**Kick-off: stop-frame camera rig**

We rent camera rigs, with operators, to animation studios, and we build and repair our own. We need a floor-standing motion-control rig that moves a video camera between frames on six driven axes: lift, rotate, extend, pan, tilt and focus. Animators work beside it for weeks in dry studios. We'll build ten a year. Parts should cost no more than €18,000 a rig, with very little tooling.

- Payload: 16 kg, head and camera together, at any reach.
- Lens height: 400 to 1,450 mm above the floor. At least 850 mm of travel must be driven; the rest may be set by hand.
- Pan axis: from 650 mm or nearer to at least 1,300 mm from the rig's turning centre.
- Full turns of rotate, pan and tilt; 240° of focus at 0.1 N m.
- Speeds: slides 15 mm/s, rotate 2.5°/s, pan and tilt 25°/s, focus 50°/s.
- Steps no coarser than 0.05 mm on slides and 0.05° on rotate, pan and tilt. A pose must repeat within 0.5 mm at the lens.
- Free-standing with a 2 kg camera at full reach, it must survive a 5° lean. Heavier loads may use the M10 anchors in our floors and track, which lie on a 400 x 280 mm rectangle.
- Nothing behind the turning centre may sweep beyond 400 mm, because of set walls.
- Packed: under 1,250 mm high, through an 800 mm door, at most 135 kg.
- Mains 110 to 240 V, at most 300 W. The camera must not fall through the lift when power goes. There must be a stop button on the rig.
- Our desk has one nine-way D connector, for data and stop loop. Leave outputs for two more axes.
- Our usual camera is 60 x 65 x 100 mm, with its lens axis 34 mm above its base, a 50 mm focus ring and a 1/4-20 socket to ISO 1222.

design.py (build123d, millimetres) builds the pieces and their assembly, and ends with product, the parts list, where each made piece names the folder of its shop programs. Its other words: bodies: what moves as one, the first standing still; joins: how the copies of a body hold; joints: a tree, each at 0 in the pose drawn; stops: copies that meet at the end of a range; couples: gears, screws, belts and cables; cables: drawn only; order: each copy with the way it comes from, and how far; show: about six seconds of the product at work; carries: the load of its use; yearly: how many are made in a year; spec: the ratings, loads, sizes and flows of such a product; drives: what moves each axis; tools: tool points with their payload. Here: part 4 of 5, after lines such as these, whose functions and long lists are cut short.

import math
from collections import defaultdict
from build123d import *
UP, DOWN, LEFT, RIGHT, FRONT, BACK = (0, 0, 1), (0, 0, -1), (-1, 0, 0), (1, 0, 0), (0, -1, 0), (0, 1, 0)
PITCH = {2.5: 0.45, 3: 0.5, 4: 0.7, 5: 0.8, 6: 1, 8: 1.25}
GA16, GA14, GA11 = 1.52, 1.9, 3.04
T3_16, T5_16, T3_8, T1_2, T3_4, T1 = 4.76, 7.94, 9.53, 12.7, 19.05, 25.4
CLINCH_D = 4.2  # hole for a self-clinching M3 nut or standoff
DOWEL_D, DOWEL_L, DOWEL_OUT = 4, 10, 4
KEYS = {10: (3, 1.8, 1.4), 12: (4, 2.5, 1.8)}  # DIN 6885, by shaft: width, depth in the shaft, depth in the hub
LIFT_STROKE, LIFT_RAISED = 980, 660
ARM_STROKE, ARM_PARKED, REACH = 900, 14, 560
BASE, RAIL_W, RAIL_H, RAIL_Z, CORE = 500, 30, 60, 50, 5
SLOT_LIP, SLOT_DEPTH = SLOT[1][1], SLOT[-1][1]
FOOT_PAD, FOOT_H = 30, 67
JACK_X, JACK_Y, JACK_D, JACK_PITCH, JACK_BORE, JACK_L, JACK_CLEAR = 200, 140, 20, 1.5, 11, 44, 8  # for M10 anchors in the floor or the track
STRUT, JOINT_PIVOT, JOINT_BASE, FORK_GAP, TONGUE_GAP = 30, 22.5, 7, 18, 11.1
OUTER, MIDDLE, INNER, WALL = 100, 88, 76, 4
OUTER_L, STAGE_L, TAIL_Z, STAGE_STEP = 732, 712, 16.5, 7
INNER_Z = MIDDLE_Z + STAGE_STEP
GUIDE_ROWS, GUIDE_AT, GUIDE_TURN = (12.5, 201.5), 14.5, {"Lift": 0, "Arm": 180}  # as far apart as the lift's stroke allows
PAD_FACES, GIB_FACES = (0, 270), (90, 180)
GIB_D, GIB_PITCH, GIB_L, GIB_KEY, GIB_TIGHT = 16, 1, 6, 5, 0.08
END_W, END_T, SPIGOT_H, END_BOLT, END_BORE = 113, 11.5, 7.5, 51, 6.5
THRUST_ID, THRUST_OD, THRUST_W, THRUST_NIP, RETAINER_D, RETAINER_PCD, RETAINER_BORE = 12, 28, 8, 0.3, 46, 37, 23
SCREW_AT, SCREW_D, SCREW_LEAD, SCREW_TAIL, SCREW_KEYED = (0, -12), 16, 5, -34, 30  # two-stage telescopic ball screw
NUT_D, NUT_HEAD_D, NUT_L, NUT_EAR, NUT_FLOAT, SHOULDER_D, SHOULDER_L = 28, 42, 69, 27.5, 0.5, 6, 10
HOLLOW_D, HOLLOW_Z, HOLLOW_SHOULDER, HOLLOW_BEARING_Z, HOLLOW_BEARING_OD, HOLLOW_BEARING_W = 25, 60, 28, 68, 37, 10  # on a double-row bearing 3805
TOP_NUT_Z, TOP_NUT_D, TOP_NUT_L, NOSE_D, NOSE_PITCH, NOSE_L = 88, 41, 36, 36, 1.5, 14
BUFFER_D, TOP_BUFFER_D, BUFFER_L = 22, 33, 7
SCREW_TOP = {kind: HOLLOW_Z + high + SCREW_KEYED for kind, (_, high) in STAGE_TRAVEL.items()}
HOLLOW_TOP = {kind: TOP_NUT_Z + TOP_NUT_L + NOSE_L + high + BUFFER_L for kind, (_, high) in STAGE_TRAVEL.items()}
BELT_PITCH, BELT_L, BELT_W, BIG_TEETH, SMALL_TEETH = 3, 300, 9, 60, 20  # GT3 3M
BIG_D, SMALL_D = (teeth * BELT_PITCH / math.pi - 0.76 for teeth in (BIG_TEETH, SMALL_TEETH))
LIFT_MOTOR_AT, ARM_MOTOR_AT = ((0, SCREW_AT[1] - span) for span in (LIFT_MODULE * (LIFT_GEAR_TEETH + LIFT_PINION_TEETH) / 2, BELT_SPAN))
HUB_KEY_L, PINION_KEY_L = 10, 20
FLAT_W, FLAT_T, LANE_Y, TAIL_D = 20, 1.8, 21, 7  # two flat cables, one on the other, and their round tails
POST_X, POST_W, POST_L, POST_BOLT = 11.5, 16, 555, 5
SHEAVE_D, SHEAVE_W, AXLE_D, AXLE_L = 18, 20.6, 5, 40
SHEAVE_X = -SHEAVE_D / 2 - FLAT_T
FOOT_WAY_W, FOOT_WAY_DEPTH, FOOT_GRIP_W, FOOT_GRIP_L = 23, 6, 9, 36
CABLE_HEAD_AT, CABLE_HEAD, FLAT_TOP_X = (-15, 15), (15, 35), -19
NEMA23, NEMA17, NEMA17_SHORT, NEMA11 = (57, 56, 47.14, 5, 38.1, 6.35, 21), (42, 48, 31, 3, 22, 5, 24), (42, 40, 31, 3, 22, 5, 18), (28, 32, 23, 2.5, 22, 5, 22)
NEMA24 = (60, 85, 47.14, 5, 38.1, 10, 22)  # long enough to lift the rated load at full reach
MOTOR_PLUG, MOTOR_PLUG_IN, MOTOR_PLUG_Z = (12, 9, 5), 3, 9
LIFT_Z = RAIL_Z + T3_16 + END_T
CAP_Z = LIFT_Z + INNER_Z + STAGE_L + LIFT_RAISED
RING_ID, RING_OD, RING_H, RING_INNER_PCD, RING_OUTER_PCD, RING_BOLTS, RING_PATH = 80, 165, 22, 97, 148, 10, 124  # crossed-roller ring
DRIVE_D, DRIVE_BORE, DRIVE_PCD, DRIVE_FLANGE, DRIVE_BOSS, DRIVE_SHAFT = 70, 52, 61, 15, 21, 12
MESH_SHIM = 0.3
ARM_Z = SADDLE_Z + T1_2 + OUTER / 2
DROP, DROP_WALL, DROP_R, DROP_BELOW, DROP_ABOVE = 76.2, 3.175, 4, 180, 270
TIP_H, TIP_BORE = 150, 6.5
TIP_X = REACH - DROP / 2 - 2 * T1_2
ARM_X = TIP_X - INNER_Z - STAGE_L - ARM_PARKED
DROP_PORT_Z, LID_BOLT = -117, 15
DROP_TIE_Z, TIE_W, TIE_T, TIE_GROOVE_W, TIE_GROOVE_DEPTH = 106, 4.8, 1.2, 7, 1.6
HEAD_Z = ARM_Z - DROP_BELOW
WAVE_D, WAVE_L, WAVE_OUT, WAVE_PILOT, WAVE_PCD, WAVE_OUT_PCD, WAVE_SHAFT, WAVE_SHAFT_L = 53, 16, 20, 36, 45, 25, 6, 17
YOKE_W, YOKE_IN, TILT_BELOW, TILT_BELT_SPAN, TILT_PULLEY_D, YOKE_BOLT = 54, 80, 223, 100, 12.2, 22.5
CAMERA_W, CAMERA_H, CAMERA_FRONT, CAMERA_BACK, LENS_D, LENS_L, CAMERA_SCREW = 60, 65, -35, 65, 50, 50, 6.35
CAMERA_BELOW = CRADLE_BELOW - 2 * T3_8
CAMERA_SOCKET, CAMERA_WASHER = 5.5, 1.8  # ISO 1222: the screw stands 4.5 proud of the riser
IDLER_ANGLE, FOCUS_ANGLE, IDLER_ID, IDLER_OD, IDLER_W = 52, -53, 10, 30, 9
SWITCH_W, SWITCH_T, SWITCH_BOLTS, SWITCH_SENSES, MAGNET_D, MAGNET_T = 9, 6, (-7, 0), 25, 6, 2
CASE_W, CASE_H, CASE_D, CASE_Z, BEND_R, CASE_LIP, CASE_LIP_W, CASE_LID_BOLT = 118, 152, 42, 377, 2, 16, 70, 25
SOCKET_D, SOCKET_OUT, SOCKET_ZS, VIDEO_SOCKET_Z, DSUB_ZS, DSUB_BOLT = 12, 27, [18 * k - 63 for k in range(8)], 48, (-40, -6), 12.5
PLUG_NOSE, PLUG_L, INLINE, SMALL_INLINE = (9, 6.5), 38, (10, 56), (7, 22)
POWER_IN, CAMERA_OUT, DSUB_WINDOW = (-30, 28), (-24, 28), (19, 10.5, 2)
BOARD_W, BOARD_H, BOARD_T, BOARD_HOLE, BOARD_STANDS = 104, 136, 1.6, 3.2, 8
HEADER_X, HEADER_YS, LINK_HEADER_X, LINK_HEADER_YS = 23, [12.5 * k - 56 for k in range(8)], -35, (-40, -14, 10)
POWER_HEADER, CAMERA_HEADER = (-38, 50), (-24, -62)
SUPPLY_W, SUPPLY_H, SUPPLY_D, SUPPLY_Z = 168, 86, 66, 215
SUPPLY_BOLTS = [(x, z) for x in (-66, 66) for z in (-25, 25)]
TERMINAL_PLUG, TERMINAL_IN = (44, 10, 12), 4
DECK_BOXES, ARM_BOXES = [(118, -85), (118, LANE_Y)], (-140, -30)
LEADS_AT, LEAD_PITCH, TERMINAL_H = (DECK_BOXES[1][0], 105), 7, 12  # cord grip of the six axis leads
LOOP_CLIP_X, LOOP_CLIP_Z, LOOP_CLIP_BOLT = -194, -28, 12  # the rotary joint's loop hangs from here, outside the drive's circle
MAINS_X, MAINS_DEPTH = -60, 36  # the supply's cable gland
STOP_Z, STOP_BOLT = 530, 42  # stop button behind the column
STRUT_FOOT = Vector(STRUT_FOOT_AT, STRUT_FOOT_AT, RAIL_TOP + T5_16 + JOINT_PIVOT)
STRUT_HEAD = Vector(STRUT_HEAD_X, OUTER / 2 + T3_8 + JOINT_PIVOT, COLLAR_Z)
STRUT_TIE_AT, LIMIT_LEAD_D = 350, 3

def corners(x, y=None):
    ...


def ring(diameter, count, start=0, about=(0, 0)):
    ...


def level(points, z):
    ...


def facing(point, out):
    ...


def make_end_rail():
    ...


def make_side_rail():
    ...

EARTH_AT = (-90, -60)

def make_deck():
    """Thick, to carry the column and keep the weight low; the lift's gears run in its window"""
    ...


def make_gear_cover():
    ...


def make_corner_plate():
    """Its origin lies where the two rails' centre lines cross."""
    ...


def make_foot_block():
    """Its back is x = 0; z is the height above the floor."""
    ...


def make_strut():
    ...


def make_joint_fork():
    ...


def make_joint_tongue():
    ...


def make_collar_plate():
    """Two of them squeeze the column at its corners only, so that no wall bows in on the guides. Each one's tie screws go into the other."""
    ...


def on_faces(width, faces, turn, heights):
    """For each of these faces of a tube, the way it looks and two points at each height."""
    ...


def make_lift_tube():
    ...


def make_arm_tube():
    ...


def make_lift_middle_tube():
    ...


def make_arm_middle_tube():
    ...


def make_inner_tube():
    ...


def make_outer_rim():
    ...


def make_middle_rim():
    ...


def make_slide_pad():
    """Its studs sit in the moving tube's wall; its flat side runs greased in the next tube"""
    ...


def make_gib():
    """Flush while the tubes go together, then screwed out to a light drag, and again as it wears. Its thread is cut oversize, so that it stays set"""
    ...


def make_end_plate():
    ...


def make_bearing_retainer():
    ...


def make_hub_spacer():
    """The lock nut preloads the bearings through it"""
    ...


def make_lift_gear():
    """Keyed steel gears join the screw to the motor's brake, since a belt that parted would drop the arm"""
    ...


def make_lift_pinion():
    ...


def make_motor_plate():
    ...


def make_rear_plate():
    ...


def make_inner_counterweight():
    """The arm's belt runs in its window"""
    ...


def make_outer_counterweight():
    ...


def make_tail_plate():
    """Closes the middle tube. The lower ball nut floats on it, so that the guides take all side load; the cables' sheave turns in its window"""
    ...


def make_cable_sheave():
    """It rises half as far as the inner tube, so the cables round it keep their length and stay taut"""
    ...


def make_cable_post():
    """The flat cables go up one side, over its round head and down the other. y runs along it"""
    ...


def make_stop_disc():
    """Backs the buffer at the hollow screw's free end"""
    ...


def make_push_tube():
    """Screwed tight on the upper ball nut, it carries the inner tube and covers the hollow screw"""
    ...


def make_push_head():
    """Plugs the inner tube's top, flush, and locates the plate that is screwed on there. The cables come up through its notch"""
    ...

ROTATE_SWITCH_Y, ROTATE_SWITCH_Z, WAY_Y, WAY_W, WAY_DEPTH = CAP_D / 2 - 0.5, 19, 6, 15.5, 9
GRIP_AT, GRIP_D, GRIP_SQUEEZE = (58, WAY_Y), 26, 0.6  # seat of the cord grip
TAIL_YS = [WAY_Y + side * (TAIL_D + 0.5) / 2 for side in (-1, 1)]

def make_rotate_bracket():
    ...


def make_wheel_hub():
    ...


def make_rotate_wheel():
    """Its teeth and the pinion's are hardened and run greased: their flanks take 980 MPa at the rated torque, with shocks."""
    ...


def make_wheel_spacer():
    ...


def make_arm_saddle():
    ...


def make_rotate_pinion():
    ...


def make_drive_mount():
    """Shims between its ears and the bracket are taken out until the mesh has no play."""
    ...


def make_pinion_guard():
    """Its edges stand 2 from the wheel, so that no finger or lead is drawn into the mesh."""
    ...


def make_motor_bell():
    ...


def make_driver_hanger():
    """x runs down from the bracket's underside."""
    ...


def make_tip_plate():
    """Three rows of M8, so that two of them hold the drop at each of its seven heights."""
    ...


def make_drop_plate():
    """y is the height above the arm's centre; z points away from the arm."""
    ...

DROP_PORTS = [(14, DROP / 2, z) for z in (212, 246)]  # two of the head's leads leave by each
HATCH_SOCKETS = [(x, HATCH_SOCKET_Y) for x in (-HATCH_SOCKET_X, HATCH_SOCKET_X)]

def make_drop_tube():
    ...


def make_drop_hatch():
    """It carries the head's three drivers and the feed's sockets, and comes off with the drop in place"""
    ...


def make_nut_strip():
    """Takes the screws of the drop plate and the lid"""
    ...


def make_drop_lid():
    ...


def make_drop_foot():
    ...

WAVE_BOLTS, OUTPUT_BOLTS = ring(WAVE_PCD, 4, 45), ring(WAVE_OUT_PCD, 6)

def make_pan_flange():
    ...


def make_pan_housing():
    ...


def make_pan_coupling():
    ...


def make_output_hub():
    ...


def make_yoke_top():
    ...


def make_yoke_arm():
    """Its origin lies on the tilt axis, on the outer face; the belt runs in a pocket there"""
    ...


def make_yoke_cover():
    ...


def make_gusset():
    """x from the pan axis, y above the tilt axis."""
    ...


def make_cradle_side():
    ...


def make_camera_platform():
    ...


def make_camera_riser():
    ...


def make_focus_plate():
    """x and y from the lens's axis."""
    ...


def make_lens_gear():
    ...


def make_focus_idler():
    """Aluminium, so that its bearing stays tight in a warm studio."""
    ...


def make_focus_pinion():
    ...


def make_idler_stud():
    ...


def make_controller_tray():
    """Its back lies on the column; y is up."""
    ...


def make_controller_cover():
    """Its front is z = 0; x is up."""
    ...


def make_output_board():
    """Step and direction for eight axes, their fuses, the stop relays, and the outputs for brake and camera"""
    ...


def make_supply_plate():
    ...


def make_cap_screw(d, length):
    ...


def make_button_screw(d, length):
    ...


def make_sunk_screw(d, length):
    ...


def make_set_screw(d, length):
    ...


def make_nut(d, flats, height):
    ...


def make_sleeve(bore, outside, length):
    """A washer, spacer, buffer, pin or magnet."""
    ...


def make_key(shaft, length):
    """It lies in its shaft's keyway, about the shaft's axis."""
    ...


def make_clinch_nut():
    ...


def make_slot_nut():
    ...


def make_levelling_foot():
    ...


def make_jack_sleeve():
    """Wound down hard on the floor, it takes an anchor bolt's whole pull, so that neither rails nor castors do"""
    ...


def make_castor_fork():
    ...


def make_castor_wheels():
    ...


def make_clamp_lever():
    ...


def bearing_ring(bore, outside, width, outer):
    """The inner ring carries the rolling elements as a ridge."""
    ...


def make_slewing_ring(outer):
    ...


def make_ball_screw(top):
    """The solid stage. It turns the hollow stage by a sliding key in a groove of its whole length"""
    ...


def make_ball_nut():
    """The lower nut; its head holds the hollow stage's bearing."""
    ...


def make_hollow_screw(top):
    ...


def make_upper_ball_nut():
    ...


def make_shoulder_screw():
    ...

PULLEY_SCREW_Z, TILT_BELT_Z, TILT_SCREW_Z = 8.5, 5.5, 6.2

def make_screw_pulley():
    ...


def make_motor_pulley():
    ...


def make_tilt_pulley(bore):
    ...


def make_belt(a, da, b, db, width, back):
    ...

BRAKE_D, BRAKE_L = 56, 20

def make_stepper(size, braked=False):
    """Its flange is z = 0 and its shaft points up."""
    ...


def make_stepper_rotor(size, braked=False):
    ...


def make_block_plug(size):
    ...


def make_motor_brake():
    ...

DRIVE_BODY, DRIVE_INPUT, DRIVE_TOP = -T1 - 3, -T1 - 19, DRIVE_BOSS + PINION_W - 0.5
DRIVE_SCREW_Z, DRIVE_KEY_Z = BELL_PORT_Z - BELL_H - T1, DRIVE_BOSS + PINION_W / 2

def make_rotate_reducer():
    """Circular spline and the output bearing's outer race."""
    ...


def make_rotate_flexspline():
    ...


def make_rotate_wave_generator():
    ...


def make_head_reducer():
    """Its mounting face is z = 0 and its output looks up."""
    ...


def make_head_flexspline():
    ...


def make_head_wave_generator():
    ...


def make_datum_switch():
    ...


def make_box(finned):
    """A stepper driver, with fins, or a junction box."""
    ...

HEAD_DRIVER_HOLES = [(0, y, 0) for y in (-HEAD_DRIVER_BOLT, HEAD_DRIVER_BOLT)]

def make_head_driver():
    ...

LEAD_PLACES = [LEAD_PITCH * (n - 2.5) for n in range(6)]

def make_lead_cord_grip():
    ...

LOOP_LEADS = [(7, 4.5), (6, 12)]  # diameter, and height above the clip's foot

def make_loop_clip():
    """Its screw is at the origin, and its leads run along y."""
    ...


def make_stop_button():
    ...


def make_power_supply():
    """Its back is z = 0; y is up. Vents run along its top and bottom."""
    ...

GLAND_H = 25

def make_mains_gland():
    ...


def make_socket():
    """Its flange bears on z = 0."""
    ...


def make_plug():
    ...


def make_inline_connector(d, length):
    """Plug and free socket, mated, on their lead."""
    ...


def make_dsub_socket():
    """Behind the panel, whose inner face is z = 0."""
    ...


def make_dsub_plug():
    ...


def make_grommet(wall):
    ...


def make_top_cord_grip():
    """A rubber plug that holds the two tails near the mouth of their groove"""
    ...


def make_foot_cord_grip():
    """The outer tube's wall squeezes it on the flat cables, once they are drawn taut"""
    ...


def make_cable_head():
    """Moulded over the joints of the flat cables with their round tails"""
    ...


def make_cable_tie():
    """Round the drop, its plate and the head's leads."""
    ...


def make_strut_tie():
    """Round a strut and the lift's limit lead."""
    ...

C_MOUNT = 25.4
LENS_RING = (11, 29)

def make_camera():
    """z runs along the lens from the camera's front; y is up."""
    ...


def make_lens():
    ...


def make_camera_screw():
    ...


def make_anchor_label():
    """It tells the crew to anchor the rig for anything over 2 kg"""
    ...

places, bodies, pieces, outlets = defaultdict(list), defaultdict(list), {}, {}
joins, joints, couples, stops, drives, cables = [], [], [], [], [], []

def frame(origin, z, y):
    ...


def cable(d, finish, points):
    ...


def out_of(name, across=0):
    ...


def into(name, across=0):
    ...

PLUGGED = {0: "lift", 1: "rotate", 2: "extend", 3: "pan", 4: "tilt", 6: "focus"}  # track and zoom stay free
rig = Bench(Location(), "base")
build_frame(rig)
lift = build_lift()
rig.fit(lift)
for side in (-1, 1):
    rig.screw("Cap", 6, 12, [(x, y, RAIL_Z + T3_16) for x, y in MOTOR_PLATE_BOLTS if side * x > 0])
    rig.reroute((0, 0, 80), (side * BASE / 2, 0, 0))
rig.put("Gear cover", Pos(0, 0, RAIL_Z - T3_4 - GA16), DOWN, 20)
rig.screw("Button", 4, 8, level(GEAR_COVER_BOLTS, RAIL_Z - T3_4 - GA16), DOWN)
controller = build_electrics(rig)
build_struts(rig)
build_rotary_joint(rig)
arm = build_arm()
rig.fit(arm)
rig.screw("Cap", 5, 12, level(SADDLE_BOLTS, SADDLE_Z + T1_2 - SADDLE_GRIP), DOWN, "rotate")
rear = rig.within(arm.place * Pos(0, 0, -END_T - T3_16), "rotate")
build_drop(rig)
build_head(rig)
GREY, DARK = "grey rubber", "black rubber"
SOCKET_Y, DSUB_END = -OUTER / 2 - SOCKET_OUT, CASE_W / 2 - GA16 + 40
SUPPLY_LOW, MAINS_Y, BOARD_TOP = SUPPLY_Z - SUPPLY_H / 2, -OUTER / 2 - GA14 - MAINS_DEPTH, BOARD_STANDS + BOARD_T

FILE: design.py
def wire_base():
    def umbilical(shift):
        return [(x + shift, y - 2 * shift, z) for x, y, z in ((-720, -330, 4), (-590, -200, 6), (-450, -170, 38), (-325, -180, 72), (-266, -182, 135), (-232, -172, 215))]

    cable(8, DARK, rig.on("base", *umbilical(-4), (-190, -120, 272), (-145, -108, 255), (-126, -110, 198), (-116, -106, 142), ((-88, -97, 114), (1, 0.3, 0)),
                          ((MAINS_X, MAINS_Y, SUPPLY_LOW - GLAND_H - 2), UP), ((MAINS_X, MAINS_Y, SUPPLY_LOW + 11), UP)))
    cable(7, DARK, rig.on("base", *umbilical(0), (-190, -140, 295), (-140, -90, 335), ((-DSUB_END, SOCKET_Y, CASE_Z + DSUB_ZS[0]), RIGHT)))
    cable(5, DARK, rig.on("base", *umbilical(4), (-193, -160, 295), (-157, -125, 381), (-125, -88, 422)) + into("video socket"))
    cable(4, DARK, rig.on("base", ((-DSUB_END, SOCKET_Y, CASE_Z + DSUB_ZS[1]), LEFT), (-120, -55, 376), (-90, 30, 410), (-25, 70, 460), ((0, 70, STOP_Z - 33), UP)))
    cable(3, "#7fa32b plastic", rig.on("base", ((-78, -58, SUPPLY_LOW), DOWN), (-112, -60, 95), ((-108, EARTH_AT[1], RAIL_Z + 6), (1, 0, -1)), ((EARTH_AT[0] - 4.5, EARTH_AT[1], RAIL_Z + 1.6), RIGHT)))
    cable(6, DARK, rig.on("base", ((66, -62, SUPPLY_Z + SUPPLY_H / 2), UP), ((66, -62, 445), UP), ((30, -72, 486), LEFT), (-12, -78, 482))
          + controller.on("base", ((POWER_IN[0], CASE_H / 2 + 4, POWER_IN[1]), FRONT), ((POWER_IN[0], CASE_H / 2 - 4, POWER_IN[1]), FRONT), ((*POWER_HEADER, BOARD_TOP), DOWN)))
    for y, header in zip(SOCKET_ZS, HEADER_YS):
        cable(3, GREY, controller.on("base", ((CASE_W / 2 - 12, y, SOCKET_OUT), LEFT), ((HEADER_X, header, BOARD_TOP), DOWN)))
    for y, header, inset in zip((*DSUB_ZS, VIDEO_SOCKET_Z), LINK_HEADER_YS, (GA16 + 9, GA16 + 9, 12)):
        cable(3, GREY, controller.on("base", ((inset - CASE_W / 2, y, SOCKET_OUT), RIGHT), ((LINK_HEADER_X, header, BOARD_TOP), DOWN)))

    (x, driver_y), (_, junction_y), terminals = *DECK_BOXES, RAIL_Z + TERMINAL_H
    for n, ((k, axis), side) in enumerate(zip(PLUGGED.items(), LEAD_PLACES)):
        z, wide = CASE_Z + SOCKET_ZS[k], 242 - 13 * n
        cable(5, GREY, out_of(f"{axis} socket") + rig.on("base", (wide - 55, -60, z + 6), ((wide, -10, 400 + 12 * n), (0, 0.4, 1)), (wide - 60, 45 + 2 * n, 512), ((100, 62 + 5 * n, 536), (-1, 0.3, 0)),
              (72, 66 + 5 * n, 490), (105 + side / 2, 115, 300), ((x + side, LEADS_AT[1] + 24, terminals + 18), DOWN), ((x + side, LEADS_AT[1] + 6, terminals), FRONT)) + into("deck in", -side))
    cable(5, GREY, out_of("deck link") + into("lift feed"))
    cable(5, "#b9876a plastic", out_of("lift drive") + rig.on("base", ((100, -150, 82), (-1, 0, 1)), ((68, -142, 135), (-0.3, 0.2, 1)), ((44, -132, 160), (-1, 0.4, 0))) + into("lift motor"))
    brake = (BRAKE_D / 2, LIFT_MOTOR_AT[1], LIFT_Z - END_T + NEMA24[1] + BRAKE_L / 2)
    cable(3, "#b04040 plastic", out_of("deck side", -14) + rig.on("base", ((168, junction_y - 20, 80), UP), (130, -60, 128), (brake, LEFT)))
    cable(4, DARK, controller.on("base", ((*CAMERA_HEADER, BOARD_TOP), UP), ((CAMERA_OUT[0], -CASE_H / 2, CAMERA_OUT[1]), FRONT), ((CAMERA_OUT[0], -CASE_H / 2 - 4, CAMERA_OUT[1]), FRONT))
          + rig.on("base", ((14, -72, 276), RIGHT), (92, -50, 262), (150, -5, 170), ((176, junction_y, 84), DOWN)) + into("deck side"))

    along = (STRUT_HEAD - STRUT_FOOT).normalized()
    strut = rig.within(frame(STRUT_FOOT, along, along.cross(Vector(UP)).normalized() * -1))
    joins.append([strut.wind("Strut tie", Pos(0, 0, STRUT_TIE_AT), "tied"), "Strut-2", "tie"])
    beside = [((0, (STRUT + LIMIT_LEAD_D) / 2, z), DOWN) for z in (STRUT_TIE_AT + 120, STRUT_TIE_AT, STRUT_TIE_AT - 140)]
    cable(LIMIT_LEAD_D, DARK, out_of("lift switch") + rig.on("base", (-52, 50, 728), (-20, 62, 720), (50, 62, 712), (74, 72, 660)) + strut.on("base", *beside)
          + rig.on("base", (182, 90, 170), ((176, junction_y + 16, 84), DOWN)) + into("deck side", 14))


def through_column(column, axis, stage, feed):
    """Two high-flex flat cables, one on the other: under the wall, up the post, round the sheave and up to their moulded head"""
    top, post, sheave, floor = INNER_Z + STAGE_L + 2 * stage, SPIGOT_H + POST_L - POST_W / 2, TAIL_Z + T3_8 / 2 + stage, -FOOT_WAY_DEPTH / 2
    over = POST_W / 2 + FLAT_T
    fixed = [(END_W / 2, floor, LEFT), (POST_X + over + 10, floor, LEFT), (POST_X + over, floor + 10, UP), (POST_X + over, post, UP), (POST_X, post + over, LEFT), (POST_X - over, post, DOWN)]
    runs = {column.body: fixed, f"{axis} middle": [(0, sheave, DOWN), (SHEAVE_X, sheave + SHEAVE_X, LEFT), (2 * SHEAVE_X, sheave, UP)], axis: [(FLAT_TOP_X, top, UP)]}
    for shift in (-FLAT_T / 2, FLAT_T / 2):
        points = [point for body, run in runs.items() for x, z, way in run for point in column.on(body, ((x + shift * way[2], LANE_Y, z - shift * way[0]), way))]
        cable(FLAT_T, GREY, [(body, point + Vector(UP) * shift, way) for body, point, way in feed] + points)
    return [column.on(axis, *[((x, y, top + WAY_DEPTH / 2), RIGHT) for x in (CABLE_HEAD_AT[0] + CABLE_HEAD[0] / 2, GRIP_AT[0] + GRIP_D / 2)]) for y in TAIL_YS]


def inline(bench, piece, length, start, way):
    """A connector between two leads; it gives the last point of one and the first of the other."""
    way = Vector(way).normalized()
    bench.put(piece, facing(start, way), FRONT, 30)
    return [bench.on(bench.body, (end, way)) for end in (Vector(start), Vector(start) + way * length)]


def wire_column_top():
    cap, boom = rig.within(Pos(0, 0, CAP_Z), "lift"), rig.within(Pos(0, 0, ARM_Z), "rotate")
    for tail, k in zip(through_column(lift, "lift", LIFT_RAISED / 2, out_of("deck out")), (1, -1)):
        cable(TAIL_D, DARK, tail + cap.on("lift", ((88, WAY_Y - 3.75 * k, WAY_DEPTH / 2), RIGHT), ((124 + 4 * k, 42, -14), (0, 1, -0.5)), ((96, 74 + 4 * k, -34 - 4 * k), LEFT)) + into("top in", 5 * k))
    cable(4, DARK, out_of("top link") + into("rotate feed"))
    cable(4, DARK, out_of("rotate drive") + cap.on("lift", ((-52, -84, -52), (0, -1, -1)), ((-34, -122, -94), (0.8, -0.7, 0))) + into("rotate motor"))
    cable(2.5, DARK, out_of("rotate switch") + cap.on("lift", ((24, 88, -12), RIGHT), (60, 70, -18)) + into("top in", -16))
    end, way = Vector(98, -40, -122), Vector(0.35, 0, -1).normalized()  # spare lead, for a roll unit
    cap.put("Plug", facing(end + way * PLUG_L, -way), FRONT, 30)
    cable(6, GREY, out_of("top out", -16) + cap.on("lift", (end, way)))
    (_, junction_x), side = ARM_BOXES, OUTER / 2 + TERMINAL_H
    for (d, height), finish, shift in zip(LOOP_LEADS, (DARK, GREY), (0, 10)):  # wound two thirds round the column at one end of the range, they need 450 of their 520
        held, z = OUTER / 2 + height, 2 - shift
        cable(d, finish, out_of("top out", shift) + cap.on("lift", (60, -58, -106 - shift), (-44, -108 + shift, -88 - shift), (-100 - 7 * shift, -85 + 3 * shift, -42))
              + boom.on("rotate", (-152 - 6 * shift, -35 + 3 * shift, -128 + shift), (-186 - 3 * shift, 38 + shift, -84), ((LOOP_CLIP_X, held, LOOP_CLIP_Z - 8), UP), ((LOOP_CLIP_X, held, LOOP_CLIP_Z + 5), UP),
                        ((LOOP_CLIP_X + 10 + shift, side + 24 + shift / 2, 2 - shift / 2), (0.6, 1, 0)), ((LOOP_CLIP_X + 55, side + 48, z), RIGHT), ((junction_x + 45, side + 48, z), RIGHT), ((junction_x + 69, side + 24, z), FRONT)) + into("arm in", -z))
    plug, socket = inline(boom, "Small connector", SMALL_INLINE[1], (345, -36, -78), LEFT)
    cable(LIMIT_LEAD_D, DARK, out_of("extend switch") + plug)
    cable(LIMIT_LEAD_D, DARK, socket + boom.on("rotate", (268, -10, -70), (258, 52, -62), (215, 66, -42)) + into("arm in", 17))
    cable(4, DARK, out_of("arm link") + into("extend feed"))
    cable(4, DARK, out_of("extend drive", 16) + boom.on("rotate", ((-198, 80, 18), BACK), ((-200, 106, 22), BACK)) + into("extend motor"))


def wire_head():
    drop, head, lens = (rig.within(Pos(REACH, 0, z), "extend") for z in (ARM_Z, HEAD_Z, HEAD_Z - TILT_BELOW))
    boom, behind, lying = rig.within(Pos(0, 0, ARM_Z)), TIP_X + WAY_DEPTH / 2 - REACH, OUTER / 2 + 3
    along_top = boom.on("rotate", ((ARM_BOXES[1] - 4, 50, lying + 2), (-0.3, -1, 0)), ((ARM_BOXES[1] - 70, -LANE_Y, lying), LEFT), ((ARM_X + 40, -LANE_Y, lying), LEFT), ((ARM_X + 7, -LANE_Y, END_W / 2 + 10), LEFT))
    for k, tail in enumerate(through_column(arm, "extend", ARM_PARKED / 2, out_of("arm out") + along_top)):  # with slack for the drop's seven heights
        x, y = -HATCH_SOCKETS[k][0], -TAIL_YS[k]
        cable(TAIL_D, GREY, tail + drop.on("extend", ((behind, y, TIP_H / 2 + 8), UP), ((behind - 4, 34, 120 + 8 * k), BACK), ((behind, 76 + 8 * k, 50), DOWN), ((behind + 2, 100 + 8 * k, -40), DOWN),
                                           ((x - 24, 122 + 6 * k, -78 + 10 * k), (1, 0.5, 0)), ((x + 8, 134, -40), UP), ((x, 124, 2), (0, -0.2, 1))) + into(f"drop in {k}"))
        cable(3, GREY, out_of(f"drop socket {k}") + drop.on("extend", ((x / 2, 3, 44), UP)) + into("focus drive", 2 - 6 * k))
    for upper, lower in (("focus", "tilt"), ("tilt", "pan")):
        start, end = out_of(f"{upper} drive", -12), into(f"{lower} drive", 12)
        cable(3, GREY, start + [("extend", (start[0][1] + end[0][1]) / 2 + Vector(FRONT) * 16, Vector(DOWN))] + end)

    def down_the_drop(n, plug, across=0):
        """Out at the back, round the drop plate, and down its front edge through the tie."""
        (x, wall, z), run = DROP_PORTS[n // 2], -53 + 4.1 * n
        x, y, start = x + 2.2 * (-1) ** n, -16 + 4.5 * n, out_of(plug, across)
        low = start[0][1].Z - ARM_Z
        return start + drop.on("extend", ((x, y, low + 26), UP), ((x, y, z - 18), UP), ((x, y + 18, z), BACK), ((x, wall + 3, z), BACK), ((x - 22, 60 + 4 * (n % 2), z), LEFT), ((-48, 62 + 4 * (n % 2), z), LEFT),
                               ((-68 - 4 * (n % 2), 30, z + 4), FRONT), (-68 - 2 * n, -40, z + 2), (run - 18, -62, 175), ((run, -66, DROP_TIE_Z), DOWN), (run - 12, -64, -5))

    socket, plug = inline(drop, "Inline connector", INLINE[1], (-72, -66, -50), (-0.2, 0, -1))
    cable(4, DARK, down_the_drop(0, "pan drive") + socket)
    cable(4, DARK, plug + drop.on("extend", ((-64, -68, -138), RIGHT), ((-16, -64, -120), (1, 0.2, 0.2)), ((0, -DROP / 2 - 4, DROP_PORT_Z), BACK), ((0, -DROP / 2, DROP_PORT_Z), BACK)) + into("pan motor"))
    cable(2.5, DARK, plug + head.on("extend", (-70, -56, 18), (-30, -46, -16), ((-8, -34, -22), (1, 0.5, 0))) + into("pan switch"))
    socket, plug = inline(head, "Inline connector", INLINE[1], (-102, -56, 8), (-0.4, 0, -1))
    to_yoke = head.on("extend", ((-136, -54, -68), DOWN)) + head.on("pan", (-92, -52, -84))
    tilt_plug_z = TILT_BELT_SPAN - TILT_BELOW - NEMA17_SHORT[0] / 2
    cable(4, GREY, down_the_drop(1, "tilt drive") + drop.on("extend", (-80, -56, -110)) + socket)
    cable(4, GREY, plug + to_yoke + head.on("pan", (-40, -48, -92), ((-22, -24, tilt_plug_z + 6), (0, 1, -0.6))) + into("tilt motor"))
    beside = [(body, point + Vector(0, -4, -2), way) for body, point, way in to_yoke]
    bight = head.on("pan", ((-24, -56, -84), RIGHT), ((-4, -52, -103), DOWN), ((-26, -46, -122), (-1, 0.1, -0.2)))  # the slack for half a turn of pan either way, round the yoke's arm
    cable(2.5, DARK, plug + beside + bight + head.on("pan", (-78, -37, -144), ((-112, -36, -200), DOWN)) + into("tilt switch"))

    def past_yoke(x):
        """Five coiled turns behind the pan housing give the stretch for a turn of pan and of tilt"""
        turns = [((x - 12 * math.cos(a), 52 + 12 * math.sin(a), -56 - 1.25 * k), (math.sin(a), math.cos(a), -0.07)) for k in range(21) for a in [k * math.pi / 2]]
        return head.on("pan", *turns, (x - 18, 68, -102), (x - 8, 66, -162))

    cable(4, DARK, down_the_drop(2, "focus drive", 16) + head.on("extend", (-72, -60, 60), (-74, -58, -5), (-64, -35, -48), (-44, 18, -52)) + past_yoke(-16)
          + lens.on("tilt", ((-8, 98, 27), (0, 1, -0.1)), ((-2, 116, 13), DOWN)) + into("camera"))
    cable(4, DARK, down_the_drop(3, "focus drive", 8) + head.on("extend", (-66, -62, 70), (-92, -42, 0), (-120, -10, -45), (-70, 26, -44), (-14, 38, -46)) + past_yoke(16)
          + lens.on("tilt", (22, 78, 20), (46, 70, -45), (76, 36, -60), ((104, 14, -36), (0, -0.2, 1)), ((80, 6, -13), LEFT)) + into("focus motor"))


wire_base()
wire_column_top()
wire_head()

# ---------------------------------------------------------------- list of pieces


def made(material, finish, *names):
    pieces.update({name: {"folder": name.lower().replace(" ", "_"), "material": material, "finish": finish} for name in names})


def thread(male, d, points, way, length, pitch=0):
    return [{"male": male, "d": d, "pitch": pitch or PITCH[d], "from": list(p), "to": Vector(p) + Vector(way) * length} for p in points]


def bought(name, what, finish, material, grams, threads=()):
    pieces[name] = {"bought": what, "finish": finish, "material": material, "grams": grams, **({"threads": threads} if threads else {})}


def bought_stepper(name, what, size, grams):
    bought(f"{name} motor", what, "black paint", "steel", round(0.75 * grams), thread(False, size[3], level(corners(size[2] / 2), 0), DOWN, 1.5 * size[3]))
    bought(f"{name} rotor", what, "steel", "steel", round(0.25 * grams))


PROFILE, PLATE, STEEL, ACETAL = "aluminium 6063-T6", "aluminium 6061-T6", "mild steel S235", "acetal (POM)"
CLEAR, BLACK, BLACK_COAT, PALE_COAT = "#dcdcda anodised", "#202022 anodised", "black paint", "#e4e0d4 paint"
made(PROFILE, CLEAR, "End rail", "Side rail", "Strut", "Lift tube", "Arm tube", "Lift middle tube", "Arm middle tube", "Inner tube")
made(PROFILE, BLACK, "Drop tube")
made(PLATE, CLEAR, "Joint fork", "Joint tongue", "Drive mount", "Motor bell", "Pan flange", "Output hub", "Camera riser", "Focus idler")
made(PLATE, "aluminium", "Nut strip", "Pan coupling", "Idler stud", "Push tube", "Push head", "Cable post")
made(PLATE, BLACK, "Foot block", "Collar plate", "Rotate bracket", "Pinion guard", "Tip plate", "Drop plate", "Drop lid", "Drop hatch", "Drop foot",
     "Pan housing", "Yoke top", "Yoke arm", "Yoke cover", "Gusset", "Cradle side", "Camera platform", "Focus plate")
made(STEEL, BLACK_COAT, "Deck", "Gear cover", "Corner plate", "Motor plate", "Rear plate", "Inner counterweight", "Outer counterweight")
made(STEEL, "blackened steel", "Wheel hub", "Wheel spacer", "Arm saddle")
made(STEEL, "zinc steel", "End plate", "Bearing retainer", "Tail plate", "Stop disc", "Supply plate")
made("steel DC01", BLACK_COAT, "Driver hanger")
made("steel DC01", PALE_COAT, "Controller tray", "Controller cover")
made("steel C45", "steel", "Rotate wheel", "Lift gear", "Hub spacer")
made("alloy steel 42CrMo4", "blackened steel", "Rotate pinion", "Lift pinion")
made(ACETAL, "black plastic", "Outer rim", "Middle rim")
made(ACETAL, "white plastic", "Slide pad", "Gib", "Cable sheave", "Lens gear", "Focus pinion")
made("FR4", "green plastic", "Output board")
pieces["Gib"]["threads"] = thread(True, GIB_D, [(0, 0, 0)], UP, GIB_L, GIB_PITCH)
for name, width, turn in (("Lift middle tube", MIDDLE, GUIDE_TURN["Lift"]), ("Arm middle tube", MIDDLE, GUIDE_TURN["Arm"]), ("Inner tube", INNER, 0)):
    pieces[name]["threads"] = [seat for points, out in on_faces(width, GIB_FACES, turn, GUIDE_ROWS) for seat in thread(False, GIB_D, points, -out, WALL, GIB_PITCH)]

pieces.update({name: {"bought": what} for name, what in {
    "Washer M6": "ISO7089 M6", "Thin nut M8": "ISO4035 M8", "Jack nut": "ISO4035 M20x1.5", "Clinch nut": "CLINCH M3", "Mains gland": "GLAND M16",
    "Sheave axle": "ISO2338 5x40", "Dowel": "ISO2338 4x10", "Magnet": "MAGNET 6x2", "Standoff": "STANDOFF M3x8"}.items()})
bought("Slot nut", "T-slot nut, slot 6, M6", "zinc steel", "steel", 5, thread(False, 6, [(0, 0, -SLOT_LIP)], DOWN, 5.5))
bought("Levelling foot", "levelling foot 30, M8 x 48", "blackened steel", "steel", 40, thread(True, 8, [(0, 0, FOOT_H)], DOWN, 48))
bought("Jack sleeve", "hollow levelling screw M20 x 1.5 x 44, bore 11", "zinc steel", "steel", 85, thread(True, JACK_D, [(0, 0, JACK_L)], DOWN, JACK_L - 4, JACK_PITCH))
bought("Castor", "twin-wheel castor 22, stem M8, 600 N", "zinc steel", "steel", 55, thread(True, 8, [(0, 0, 0)], UP, 10))
bought("Castor wheels", "twin-wheel castor 22, stem M8, 600 N", "#d2ac3a plastic", "PA6", 12)
bought("Clamp lever", "adjustable clamp lever M6 x 30", "black plastic", "zinc", 35, thread(True, 6, [(0, 0, 0)], DOWN, STRUT))
for side, grams in (("outer", 14), ("inner", 7)):
    bought(f"Thrust bearing {side} ring", "angular contact ball bearing 7001, 12 x 28 x 8", "steel", "steel", grams)
    bought(f"Idler bearing {side} ring", "sealed ball bearing 6200-2RS, 10 x 30 x 9", "blackened steel", "steel", 1.5 * grams)
SLEWING = "crossed roller bearing RU124, 80 x 165 x 22, sealed"
bought("Slewing outer ring", SLEWING, "blackened steel", "steel", 1500)
bought("Slewing inner ring", SLEWING, "blackened steel", "steel", 1110, thread(False, 5, level(ring(RING_INNER_PCD, RING_BOLTS), RING_H), DOWN, RING_H))
BALL_SCREW = "two-stage synchronous telescopic ball screw, 1605 in 2505, preloaded, with machined ends"
for kind, top in HOLLOW_TOP.items():
    bought(f"{kind} ball screw", BALL_SCREW, "steel", "steel", round(1.45 * SCREW_TOP[kind]), thread(True, 12, [(0, 0, SCREW_TAIL)], UP, 7, 1))
    bought(f"{kind} hollow screw", BALL_SCREW, "steel", "steel", round(2.05 * (top - HOLLOW_Z)), thread(False, 6, [(0, 0, top)], DOWN, 13))
bought("Ball nut", BALL_SCREW, "steel", "steel", 440)
for side, grams in (("outer", 20), ("inner", 14)):
    bought(f"Nut bearing {side} ring", BALL_SCREW, "steel", "steel", grams)
bought("Upper ball nut", BALL_SCREW, "steel", "steel", 270, thread(True, NOSE_D, [(0, 0, TOP_NUT_Z + TOP_NUT_L)], UP, NOSE_L, NOSE_PITCH))
bought("Shoulder screw", "shoulder screw ISO 7379, 6 x 10, M5", "blackened steel", "steel", 6, thread(True, 5, [(0, 0, -SHOULDER_L)], DOWN, 9.5))
bought("Lock nut M12", "self-locking thin nut M12 x 1", "zinc steel", "steel", 8, thread(False, 12, [(0, 0, 0)], UP, 6, 1))
BUFFERS = {"Buffer": (SCREW_D - 0.4, BUFFER_D, BUFFER_L), "Long buffer": (SCREW_D - 0.4, BUFFER_D, BUFFER_L + ARM_PARKED / 2), "Top buffer": (HOLLOW_D - 0.4, TOP_BUFFER_D, BUFFER_L)}
for name, (bore, outside, length) in BUFFERS.items():
    bought(name, f"polyurethane rubber buffer sleeve, 90 Shore A, {bore:g} x {outside} x {length:g}", "black rubber", "rubber", round((outside**2 - bore**2) * length / 1060, 1))
bought("Pivot spacer", "spacer sleeve 6.2 x 12 x 11", "zinc steel", "steel", 7)
bought("Mesh shim", f"laminated shim washer 6.2 x 12 x {MESH_SHIM}, in leaves of 0.05", "steel", "steel", 0.2)
bought("Pinion washer", "washer 4.3 x 18 x 1.5", "zinc steel", "steel", 3)
bought("Idler washer", "washer ISO 7093, 4.3 x 12 x 1", "zinc steel", "steel", 0.8)
bought("Camera washer", "washer 1/4, 6.6 x 16 x 1.8", "steel", "steel", 2.4)
bought("Anchor label", "self-adhesive label 76 x 8 x 0.8, engraved OVER 2 kg: ANCHOR THE RIG", "#d2ac3a plastic", "ABS", 0.5)
SHAFT_KEYS = {"Hub key": (THRUST_ID, HUB_KEY_L), "Motor key": (NEMA24[5], HUB_KEY_L), "Pinion key": (DRIVE_SHAFT, PINION_KEY_L)}
for name, (shaft, length) in SHAFT_KEYS.items():
    width = KEYS[shaft][0]
    bought(name, f"parallel key DIN 6885 {width} x {width} x {length}", "steel", "steel", round(width**2 * length / 128, 1))
bought("Screw pulley", "timing pulley GT3 3M, 60 teeth, without hub, bore 12 with keyway", "aluminium", "aluminium", 70)
bought("Motor pulley", "timing pulley GT3 3M, 20 teeth, bore 6.35", "aluminium", "aluminium", 11, thread(False, 4, [(9, 0, PULLEY_SCREW_Z)], LEFT, 5.8))
bought("Column belt", "timing belt GT3 300-3M-9", "black rubber", "rubber", 7)
for name, bore in (("Tilt input pulley", WAVE_SHAFT), ("Tilt motor pulley", NEMA17_SHORT[5])):
    bought(name, f"timing pulley GT2, 20 teeth, bore {bore}", "aluminium", "aluminium", 4, thread(False, 3, [(7.5, 0, TILT_SCREW_Z)], LEFT, 7.5 - bore / 2))
bought("Tilt belt", "timing belt GT2 240 x 6", "black rubber", "rubber", 2)
BRAKED = "stepper motor NEMA 24, 3 N m, 5 A, keyed shaft 10, flange tapped M5, with power-off brake 2 N m 24 V 8 W"
bought_stepper("Lift", BRAKED, NEMA24, 1400)
bought("Lift brake", BRAKED, "aluminium", "steel", 300)
bought_stepper("Arm", "stepper motor NEMA 23, 1.26 N m, 2.8 A, flange tapped M5", NEMA23, 700)
bought_stepper("Turning", "stepper motor NEMA 17, 0.5 N m, 1.7 A", NEMA17, 360)
bought_stepper("Tilt", "stepper motor NEMA 17, 0.4 N m, 1.5 A", NEMA17_SHORT, 280)
bought_stepper("Focus", "stepper motor NEMA 11, 0.07 N m, 0.7 A", NEMA11, 110)
LARGE_WAVE, SMALL_WAVE = (f"strain wave reducer size {size}, 100:1, with crossed roller output" for size in (17, 14))
bought("Rotate reducer", LARGE_WAVE, "aluminium", "steel", 420)
bought("Rotate flexspline", LARGE_WAVE, "blackened steel", "steel", 190, thread(False, 4, [(0, 0, DRIVE_TOP)], DOWN, 9))
bought("Rotate wave generator", LARGE_WAVE, "steel", "steel", 90, thread(False, 3, [(7, 0, DRIVE_SCREW_Z)], LEFT, 4.5))
bought("Head reducer", SMALL_WAVE, "blackened steel", "steel", 170)
bought("Head flexspline", SMALL_WAVE, "steel", "steel", 75, thread(False, 3, level(OUTPUT_BOLTS, WAVE_OUT), DOWN, 8))
bought("Head wave generator", SMALL_WAVE, "steel", "steel", 30)
bought("Datum switch", "Hall proximity switch 5 V, normally closed", "light grey plastic", "PBT-GF30", 5)
bought("Limit switch", "Hall proximity switch 5 V, one output for each pole, normally closed", "black plastic", "PBT-GF30", 5)
bought("Stepper driver", "stepper driver 24 V 5.6 A, opto-isolated step and direction", "black paint", "aluminium", 115)
bought("Head driver", "stepper driver module 24 V 2.2 A, opto-isolated step and direction", "black paint", "aluminium", 45, thread(False, 3, HEAD_DRIVER_HOLES, UP, 6))
bought("Junction box", "junction box with four keyed headers, 24 V 8 A a pole", "black plastic", "ABS", 70)
bought("Terminal plug", "keyed terminal plug with latch, two rows, 8 A a pole", "black plastic", "PA6", 7)
bought("Motor plug", "keyed motor plug with latch, 4 poles, 5 A", "black plastic", "PA6", 0.6)
bought("Stop button", "emergency stop button in its box, 24 V 3 A, normally closed", "#c0281e plastic", "PC", 150)
bought("Power supply", "enclosed power supply 110-240 V to 24 V 12.5 A 300 W, fused, with mains switch", "#747c7c paint", "steel", 1400,
       thread(False, 4, level(SUPPLY_BOLTS, 0), UP, 7) + thread(False, 16, [(MAINS_X, -SUPPLY_H / 2, MAINS_DEPTH)], BACK, 11, 1.5))
bought("Socket", "keyed push-pull socket, 14 poles, 3 A a pole", "chrome", "brass", 9, thread(True, SOCKET_D, [(0, 0, 0)], DOWN, 12, 1))
bought("Socket nut", "slotted ring nut M12 x 1", "chrome", "brass", 1, thread(False, SOCKET_D, [(0, 0, 0)], UP, 2, 1))
bought("Plug", "keyed push-pull plug, 14 poles, 3 A a pole", "chrome", "brass", 16)
bought("Inline connector", "keyed push-pull plug and free socket, 7 poles, 2 A a pole", "chrome", "brass", 20)
bought("Small connector", "keyed push-pull plug and free socket, 4 poles", "chrome", "brass", 4)
bought("D socket", "D-sub socket, 9 ways", "steel", "steel", 8, thread(False, 3, [(x, 0, 0) for x in (-DSUB_BOLT, DSUB_BOLT)], DOWN, 3))
bought("D plug", "D-sub plug, 9 ways, with hood", "dark grey plastic", "ABS", 18)
GROMMETS = {"Drop": DROP_WALL, "Case": GA16}
for name, wall in GROMMETS.items():
    bought(f"{name} grommet", f"rubber grommet 12, for a wall of {wall:.1f}", "black rubber", "rubber", 0.5)
bought("Top cord grip", f"split rubber cord grip {GRIP_D} x {WAY_DEPTH}, for two cables of {TAIL_D}", "black rubber", "rubber", 4)
bought("Foot cord grip", f"split rubber cord grip for two flat cables {FLAT_W} x {FLAT_T}", "black rubber", "rubber", 1.5)
bought("Cable head", f"moulded head of a high-flex cable set: two flat cables {FLAT_W} x {FLAT_T} with round tails", "black rubber", "TPU", 6)
bought("Lead cord grip", "cord grip bar for six cables of 5", "black plastic", "PA6", 14)
bought("Loop clip", "cable clip for cables of 7 and 6", "black plastic", "PA6", 2)
bought("Earth tag", "ring terminal M4", "brass", "brass", 0.3)
bought("Toothed washer", "toothed lock washer DIN 6798 A 4.3", "zinc steel", "steel", 0.14)
bought("Cable tie", "cable tie 4.8 x 400", "dark grey plastic", "PA6", 2)
bought("Strut tie", "cable tie 4.8 x 160", "dark grey plastic", "PA6", 1)
bought("Camera", "box video camera, C mount, 12 to 24 V 4 W, with trigger input", "#e8e2d0 paint", "aluminium", 420,
       thread(False, C_MOUNT, [(0, 0, 0)], DOWN, 8, 0.794) + thread(False, CAMERA_SCREW, [(0, -CAMERA_BELOW, CAMERA_FRONT)], BACK, CAMERA_SOCKET, 1.27))
bought("Lens", "C-mount lens 25 mm with focus ring", "black paint", "aluminium", 150, thread(True, C_MOUNT, [(0, 0, 0)], DOWN, 4, 0.794))
bought("Focus ring", "C-mount lens 25 mm with focus ring", "black paint", "aluminium", 25)
bought("Camera screw", "camera screw 1/4-20 UNC x 1", "steel", "steel", 8, thread(True, CAMERA_SCREW, [(0, 0, 0)], DOWN, 25.4, 1.27))


def copies(piece, shape):
    return [place * shape for place in places[piece]]


if __name__ == "__main__":
    assembly = Compound(children=[
        *copies("Side rail", make_side_rail()),  # Side rail
        *copies("Slot nut", make_slot_nut()),  # Slot nut
        *copies("End rail", make_end_rail()),  # End rail
        *copies("Deck", make_deck()),  # Deck
        *copies("Washer M6", make_sleeve(6.4, 12, 1.6)),  # Washer M6
        *copies("Castor", make_castor_fork()),  # Castor
        *copies("Castor wheels", make_castor_wheels()),  # Castor wheels
        *copies("Jack sleeve", make_jack_sleeve()),  # Jack sleeve
        *copies("Jack nut", make_nut(JACK_D, 30, 10)),  # Jack nut
        *copies("Foot block", make_foot_block()),  # Foot block
        *copies("Levelling foot", make_levelling_foot()),  # Levelling foot
        *copies("Thin nut M8", make_nut(8, 13, 4)),  # Thin nut M8
        *copies("End plate", make_end_plate()),  # End plate
        *copies("Thrust bearing outer ring", bearing_ring(THRUST_ID, THRUST_OD, THRUST_W, outer=True)),  # Thrust bearing outer ring
        *copies("Thrust bearing inner ring", bearing_ring(THRUST_ID, THRUST_OD, THRUST_W, outer=False)),  # Thrust bearing inner ring
        *copies("Bearing retainer", make_bearing_retainer()),  # Bearing retainer
        *copies("Lift ball screw", make_ball_screw(SCREW_TOP["Lift"])),  # Lift ball screw
        *copies("Ball nut", make_ball_nut()),  # Ball nut
        *copies("Nut bearing outer ring", bearing_ring(HOLLOW_D, HOLLOW_BEARING_OD, HOLLOW_BEARING_W, outer=True)),  # Nut bearing outer ring
        *copies("Nut bearing inner ring", bearing_ring(HOLLOW_D, HOLLOW_BEARING_OD, HOLLOW_BEARING_W, outer=False)),  # Nut bearing inner ring
        *copies("Lift hollow screw", make_hollow_screw(HOLLOW_TOP["Lift"])),  # Lift hollow screw
        *copies("Upper ball nut", make_upper_ball_nut()),  # Upper ball nut
        *copies("Buffer", make_sleeve(*BUFFERS["Buffer"])),  # Buffer
        *copies("Top buffer", make_sleeve(*BUFFERS["Top buffer"])),  # Top buffer
        *copies("Tail plate", make_tail_plate()),  # Tail plate
        *copies("Stop disc", make_stop_disc()),  # Stop disc
        *copies("Cable sheave", make_cable_sheave()),  # Cable sheave
        *copies("Sheave axle", make_sleeve(0, AXLE_D, AXLE_L)),  # Sheave axle
        *copies("Shoulder screw", make_shoulder_screw()),  # Shoulder screw
        *copies("Push tube", make_push_tube()),  # Push tube
        *copies("Push head", make_push_head()),  # Push head
        *copies("Dowel", make_sleeve(0, DOWEL_D, DOWEL_L)),  # Dowel
        *copies("Lift middle tube", make_lift_middle_tube()),  # Lift middle tube
        *copies("Gib", make_gib()),  # Gib
        *copies("Cable post", make_cable_post()),  # Cable post
        *copies("Foot cord grip", make_foot_cord_grip()),  # Foot cord grip
        *copies("Hub spacer", make_hub_spacer()),  # Hub spacer
        *copies("Magnet", make_sleeve(0, MAGNET_D, MAGNET_T)),  # Magnet
        *copies("Slide pad", make_slide_pad()),  # Slide pad
        *copies("Inner tube", make_inner_tube()),  # Inner tube
        *copies("Lift tube", make_lift_tube()),  # Lift tube
        *copies("Outer rim", make_outer_rim()),  # Outer rim
        *copies("Middle rim", make_middle_rim()),  # Middle rim
        *copies("Limit switch", make_datum_switch()),  # Limit switch
        *copies("Cable head", make_cable_head()),  # Cable head
        *copies("Top cord grip", make_top_cord_grip()),  # Top cord grip
        *copies("Hub key", make_key(*SHAFT_KEYS["Hub key"])),  # Hub key
        *copies("Motor key", make_key(*SHAFT_KEYS["Motor key"])),  # Motor key
        *copies("Motor plate", make_motor_plate()),  # Motor plate
        *copies("Screw pulley", make_screw_pulley()),  # Screw pulley
        *copies("Lock nut M12", make_nut(12, 18, 6)),  # Lock nut M12
        *copies("Lift motor", make_stepper(NEMA24, braked=True)),  # Lift motor
        *copies("Lift rotor", make_stepper_rotor(NEMA24, braked=True)),  # Lift rotor
        *copies("Lift brake", make_motor_brake()),  # Lift brake
        *copies("Motor plug", make_block_plug(MOTOR_PLUG)),  # Motor plug
        *copies("Lift pinion", make_lift_pinion()),  # Lift pinion
        *copies("Lift gear", make_lift_gear()),  # Lift gear
        *copies("Gear cover", make_gear_cover()),  # Gear cover
        *copies("Motor pulley", make_motor_pulley()),  # Motor pulley
        *copies("Column belt", make_belt(SCREW_AT, BIG_D, ARM_MOTOR_AT, SMALL_D, BELT_W, 1.3)),  # Column belt
        *copies("Controller tray", make_controller_tray()),  # Controller tray
        *copies("Standoff", make_sleeve(3, CLINCH_D, BOARD_STANDS)),  # Standoff
        *copies("Clinch nut", make_clinch_nut()),  # Clinch nut
        *copies("Output board", make_output_board()),  # Output board
        *copies("Socket", make_socket()),  # Socket
        *copies("Socket nut", make_sleeve(SOCKET_D, 15.5, 2)),  # Socket nut
        *copies("Plug", make_plug()),  # Plug
        *copies("D socket", make_dsub_socket()),  # D socket
        *copies("D plug", make_dsub_plug()),  # D plug
        *copies("Controller cover", make_controller_cover()),  # Controller cover
        *copies("Case grommet", make_grommet(GROMMETS["Case"])),  # Case grommet
        *copies("Power supply", make_power_supply()),  # Power supply
        *copies("Mains gland", make_mains_gland()),  # Mains gland
        *copies("Supply plate", make_supply_plate()),  # Supply plate
        *copies("Stop button", make_stop_button()),  # Stop button

        *copies("Stepper driver", make_box(finned=True)),  # Stepper driver
        *copies("Junction box", make_box(finned=False)),  # Junction box
        *copies("Terminal plug", make_block_plug(TERMINAL_PLUG)),  # Terminal plug
        *copies("Lead cord grip", make_lead_cord_grip()),  # Lead cord grip
        *copies("Toothed washer", make_sleeve(4.3, 8, 0.5)),  # Toothed washer
        *copies("Earth tag", make_sleeve(4.3, 9, 0.8)),  # Earth tag
        *copies("Collar plate", make_collar_plate()),  # Collar plate
        *copies("Joint fork", make_joint_fork()),  # Joint fork
        *copies("Strut", make_strut()),  # Strut
        *copies("Joint tongue", make_joint_tongue()),  # Joint tongue
        *copies("Pivot spacer", make_sleeve(6.2, 12, 11)),  # Pivot spacer
        *copies("Corner plate", make_corner_plate()),  # Corner plate
        *copies("Clamp lever", make_clamp_lever()),  # Clamp lever
        *copies("Rotate bracket", make_rotate_bracket()),  # Rotate bracket
        *copies("Slewing outer ring", make_slewing_ring(outer=True)),  # Slewing outer ring
        *copies("Slewing inner ring", make_slewing_ring(outer=False)),  # Slewing inner ring
        *copies("Driver hanger", make_driver_hanger()),  # Driver hanger
        *copies("Datum switch", make_datum_switch()),  # Datum switch
        *copies("Wheel hub", make_wheel_hub()),  # Wheel hub
        *copies("Rotate wheel", make_rotate_wheel()),  # Rotate wheel
        *copies("Wheel spacer", make_wheel_spacer()),  # Wheel spacer
        *copies("Arm saddle", make_arm_saddle()),  # Arm saddle
        *copies("Drive mount", make_drive_mount()),  # Drive mount
        *copies("Rotate reducer", make_rotate_reducer()),  # Rotate reducer
        *copies("Rotate flexspline", make_rotate_flexspline()),  # Rotate flexspline
        *copies("Rotate wave generator", make_rotate_wave_generator()),  # Rotate wave generator
        *copies("Motor bell", make_motor_bell()),  # Motor bell
        *copies("Turning motor", make_stepper(NEMA17)),  # Turning motor
        *copies("Turning rotor", make_stepper_rotor(NEMA17)),  # Turning rotor
        *copies("Pinion key", make_key(*SHAFT_KEYS["Pinion key"])),  # Pinion key
        *copies("Rotate pinion", make_rotate_pinion()),  # Rotate pinion
        *copies("Pinion washer", make_sleeve(4.3, 18, 1.5)),  # Pinion washer
        *copies("Pinion guard", make_pinion_guard()),  # Pinion guard
        *copies("Mesh shim", make_sleeve(6.2, 12, MESH_SHIM)),  # Mesh shim
        *copies("Arm ball screw", make_ball_screw(SCREW_TOP["Arm"])),  # Arm ball screw
        *copies("Arm hollow screw", make_hollow_screw(HOLLOW_TOP["Arm"])),  # Arm hollow screw
        *copies("Long buffer", make_sleeve(*BUFFERS["Long buffer"])),  # Long buffer
        *copies("Arm middle tube", make_arm_middle_tube()),  # Arm middle tube
        *copies("Arm tube", make_arm_tube()),  # Arm tube
        *copies("Rear plate", make_rear_plate()),  # Rear plate
        *copies("Arm motor", make_stepper(NEMA23)),  # Arm motor
        *copies("Arm rotor", make_stepper_rotor(NEMA23)),  # Arm rotor
        *copies("Tip plate", make_tip_plate()),  # Tip plate
        *copies("Loop clip", make_loop_clip()),  # Loop clip
        *copies("Inner counterweight", make_inner_counterweight()),  # Inner counterweight
        *copies("Outer counterweight", make_outer_counterweight()),  # Outer counterweight
        *copies("Drop tube", make_drop_tube()),  # Drop tube
        *copies("Drop grommet", make_grommet(GROMMETS["Drop"])),  # Drop grommet
        *copies("Drop plate", make_drop_plate()),  # Drop plate
        *copies("Drop foot", make_drop_foot()),  # Drop foot
        *copies("Drop lid", make_drop_lid()),  # Drop lid
        *copies("Nut strip", make_nut_strip()),  # Nut strip
        *copies("Drop hatch", make_drop_hatch()),  # Drop hatch
        *copies("Head driver", make_head_driver()),  # Head driver
        *copies("Cable tie", make_cable_tie()),  # Cable tie
        *copies("Strut tie", make_strut_tie()),  # Strut tie
        *copies("Inline connector", make_inline_connector(*INLINE)),  # Inline connector
        *copies("Small connector", make_inline_connector(*SMALL_INLINE)),  # Small connector
        *copies("Pan flange", make_pan_flange()),  # Pan flange
        *copies("Pan coupling", make_pan_coupling()),  # Pan coupling
        *copies("Pan housing", make_pan_housing()),  # Pan housing
        *copies("Head reducer", make_head_reducer()),  # Head reducer
        *copies("Head flexspline", make_head_flexspline()),  # Head flexspline
        *copies("Head wave generator", make_head_wave_generator()),  # Head wave generator
        *copies("Output hub", make_output_hub()),  # Output hub
        *copies("Yoke arm", make_yoke_arm()),  # Yoke arm
        *copies("Tilt input pulley", make_tilt_pulley(WAVE_SHAFT)),  # Tilt input pulley
        *copies("Tilt motor", make_stepper(NEMA17_SHORT)),  # Tilt motor
        *copies("Tilt rotor", make_stepper_rotor(NEMA17_SHORT)),  # Tilt rotor
        *copies("Tilt motor pulley", make_tilt_pulley(NEMA17_SHORT[5])),  # Tilt motor pulley
        *copies("Tilt belt", make_belt((0, 0), TILT_PULLEY_D, (0, TILT_BELT_SPAN), TILT_PULLEY_D, 6, 0.8)),  # Tilt belt
        *copies("Yoke cover", make_yoke_cover()),  # Yoke cover
        *copies("Yoke top", make_yoke_top()),  # Yoke top
        *copies("Gusset", make_gusset()),  # Gusset
        *copies("Camera platform", make_camera_platform()),  # Camera platform
        *copies("Anchor label", make_anchor_label()),  # Anchor label
        *copies("Cradle side", make_cradle_side()),  # Cradle side
        *copies("Camera riser", make_camera_riser()),  # Camera riser
        *copies("Camera", make_camera()),  # Camera
        *copies("Camera washer", make_sleeve(6.6, 16, CAMERA_WASHER)),  # Camera washer
        *copies("Camera screw", make_camera_screw()),  # Camera screw
        *copies("Lens", make_lens()),  # Lens
        *copies("Focus ring", make_sleeve(42.06, LENS_D, LENS_RING[1] - LENS_RING[0])),  # Focus ring
        *copies("Lens gear", make_lens_gear()),  # Lens gear
        *copies("Focus plate", make_focus_plate()),  # Focus plate
        *copies("Focus motor", make_stepper(NEMA11)),  # Focus motor
        *copies("Focus rotor", make_stepper_rotor(NEMA11)),  # Focus rotor
        *copies("Focus pinion", make_focus_pinion()),  # Focus pinion
        *copies("Idler stud", make_idler_stud()),  # Idler stud
        *copies("Focus idler", make_focus_idler()),  # Focus idler
        *copies("Idler bearing outer ring", bearing_ring(IDLER_ID, IDLER_OD, IDLER_W, outer=True)),  # Idler bearing outer ring
        *copies("Idler bearing inner ring", bearing_ring(IDLER_ID, IDLER_OD, IDLER_W, outer=False)),  # Idler bearing inner ring
        *copies("Idler washer", make_sleeve(4.3, 12, 1)),  # Idler washer
        *copies("Button screw M3x5", make_button_screw(3, 5)),  # Button screw M3x5
        *copies("Button screw M3x6", make_button_screw(3, 6)),  # Button screw M3x6
        *copies("Button screw M3x8", make_button_screw(3, 8)),  # Button screw M3x8
        *copies("Button screw M4x6", make_button_screw(4, 6)),  # Button screw M4x6
        *copies("Button screw M4x8", make_button_screw(4, 8)),  # Button screw M4x8
        *copies("Button screw M4x10", make_button_screw(4, 10)),  # Button screw M4x10
        *copies("Button screw M4x12", make_button_screw(4, 12)),  # Button screw M4x12
        *copies("Button screw M4x18", make_button_screw(4, 18)),  # Button screw M4x18
        *copies("Button screw M5x10", make_button_screw(5, 10)),  # Button screw M5x10
        *copies("Button screw M6x16", make_button_screw(6, 16)),  # Button screw M6x16
        *copies("Button screw M6x35", make_button_screw(6, 35)),  # Button screw M6x35
        *copies("Cap screw M2.5x8", make_cap_screw(2.5, 8)),  # Cap screw M2.5x8
        *copies("Cap screw M3x10", make_cap_screw(3, 10)),  # Cap screw M3x10
        *copies("Cap screw M3x12", make_cap_screw(3, 12)),  # Cap screw M3x12
        *copies("Cap screw M3x16", make_cap_screw(3, 16)),  # Cap screw M3x16
        *copies("Cap screw M3x25", make_cap_screw(3, 25)),  # Cap screw M3x25
        *copies("Cap screw M4x8", make_cap_screw(4, 8)),  # Cap screw M4x8
        *copies("Cap screw M4x12", make_cap_screw(4, 12)),  # Cap screw M4x12
        *copies("Cap screw M4x16", make_cap_screw(4, 16)),  # Cap screw M4x16
        *copies("Cap screw M4x20", make_cap_screw(4, 20)),  # Cap screw M4x20
        *copies("Cap screw M4x25", make_cap_screw(4, 25)),  # Cap screw M4x25
        *copies("Cap screw M4x45", make_cap_screw(4, 45)),  # Cap screw M4x45
        *copies("Cap screw M4x50", make_cap_screw(4, 50)),  # Cap screw M4x50
        *copies("Cap screw M5x12", make_cap_screw(5, 12)),  # Cap screw M5x12
        *copies("Cap screw M5x25", make_cap_screw(5, 25)),  # Cap screw M5x25
        *copies("Cap screw M5x55", make_cap_screw(5, 55)),  # Cap screw M5x55
        *copies("Cap screw M5x120", make_cap_screw(5, 120)),  # Cap screw M5x120
        *copies("Cap screw M6x12", make_cap_screw(6, 12)),  # Cap screw M6x12
        *copies("Cap screw M6x14", make_cap_screw(6, 14)),  # Cap screw M6x14
        *copies("Cap screw M6x16", make_cap_screw(6, 16)),  # Cap screw M6x16
        *copies("Cap screw M6x20", make_cap_screw(6, 20)),  # Cap screw M6x20
        *copies("Cap screw M6x30", make_cap_screw(6, 30)),  # Cap screw M6x30
        *copies("Cap screw M6x35", make_cap_screw(6, 35)),  # Cap screw M6x35
        *copies("Cap screw M8x25", make_cap_screw(8, 25)),  # Cap screw M8x25
        *copies("Set screw M2.5x5", make_set_screw(2.5, 5)),  # Set screw M2.5x5
        *copies("Set screw M3x4", make_set_screw(3, 4)),  # Set screw M3x4
        *copies("Set screw M3x5", make_set_screw(3, 5)),  # Set screw M3x5
        *copies("Set screw M3x6", make_set_screw(3, 6)),  # Set screw M3x6
        *copies("Set screw M4x6", make_set_screw(4, 6)),  # Set screw M4x6
        *copies("Set screw M4x20", make_set_screw(4, 20)),  # Set screw M4x20
        *copies("Sunk screw M3x10", make_sunk_screw(3, 10)),  # Sunk screw M3x10
        *copies("Sunk screw M4x10", make_sunk_screw(4, 10)),  # Sunk screw M4x10
        *copies("Sunk screw M5x10", make_sunk_screw(5, 10)),  # Sunk screw M5x10
        *copies("Sunk screw M5x25", make_sunk_screw(5, 25)),  # Sunk screw M5x25
    ])

product = {
    "name": "Stop-frame motion-control camera rig",
    "yearly": 10,
    "pieces": pieces,
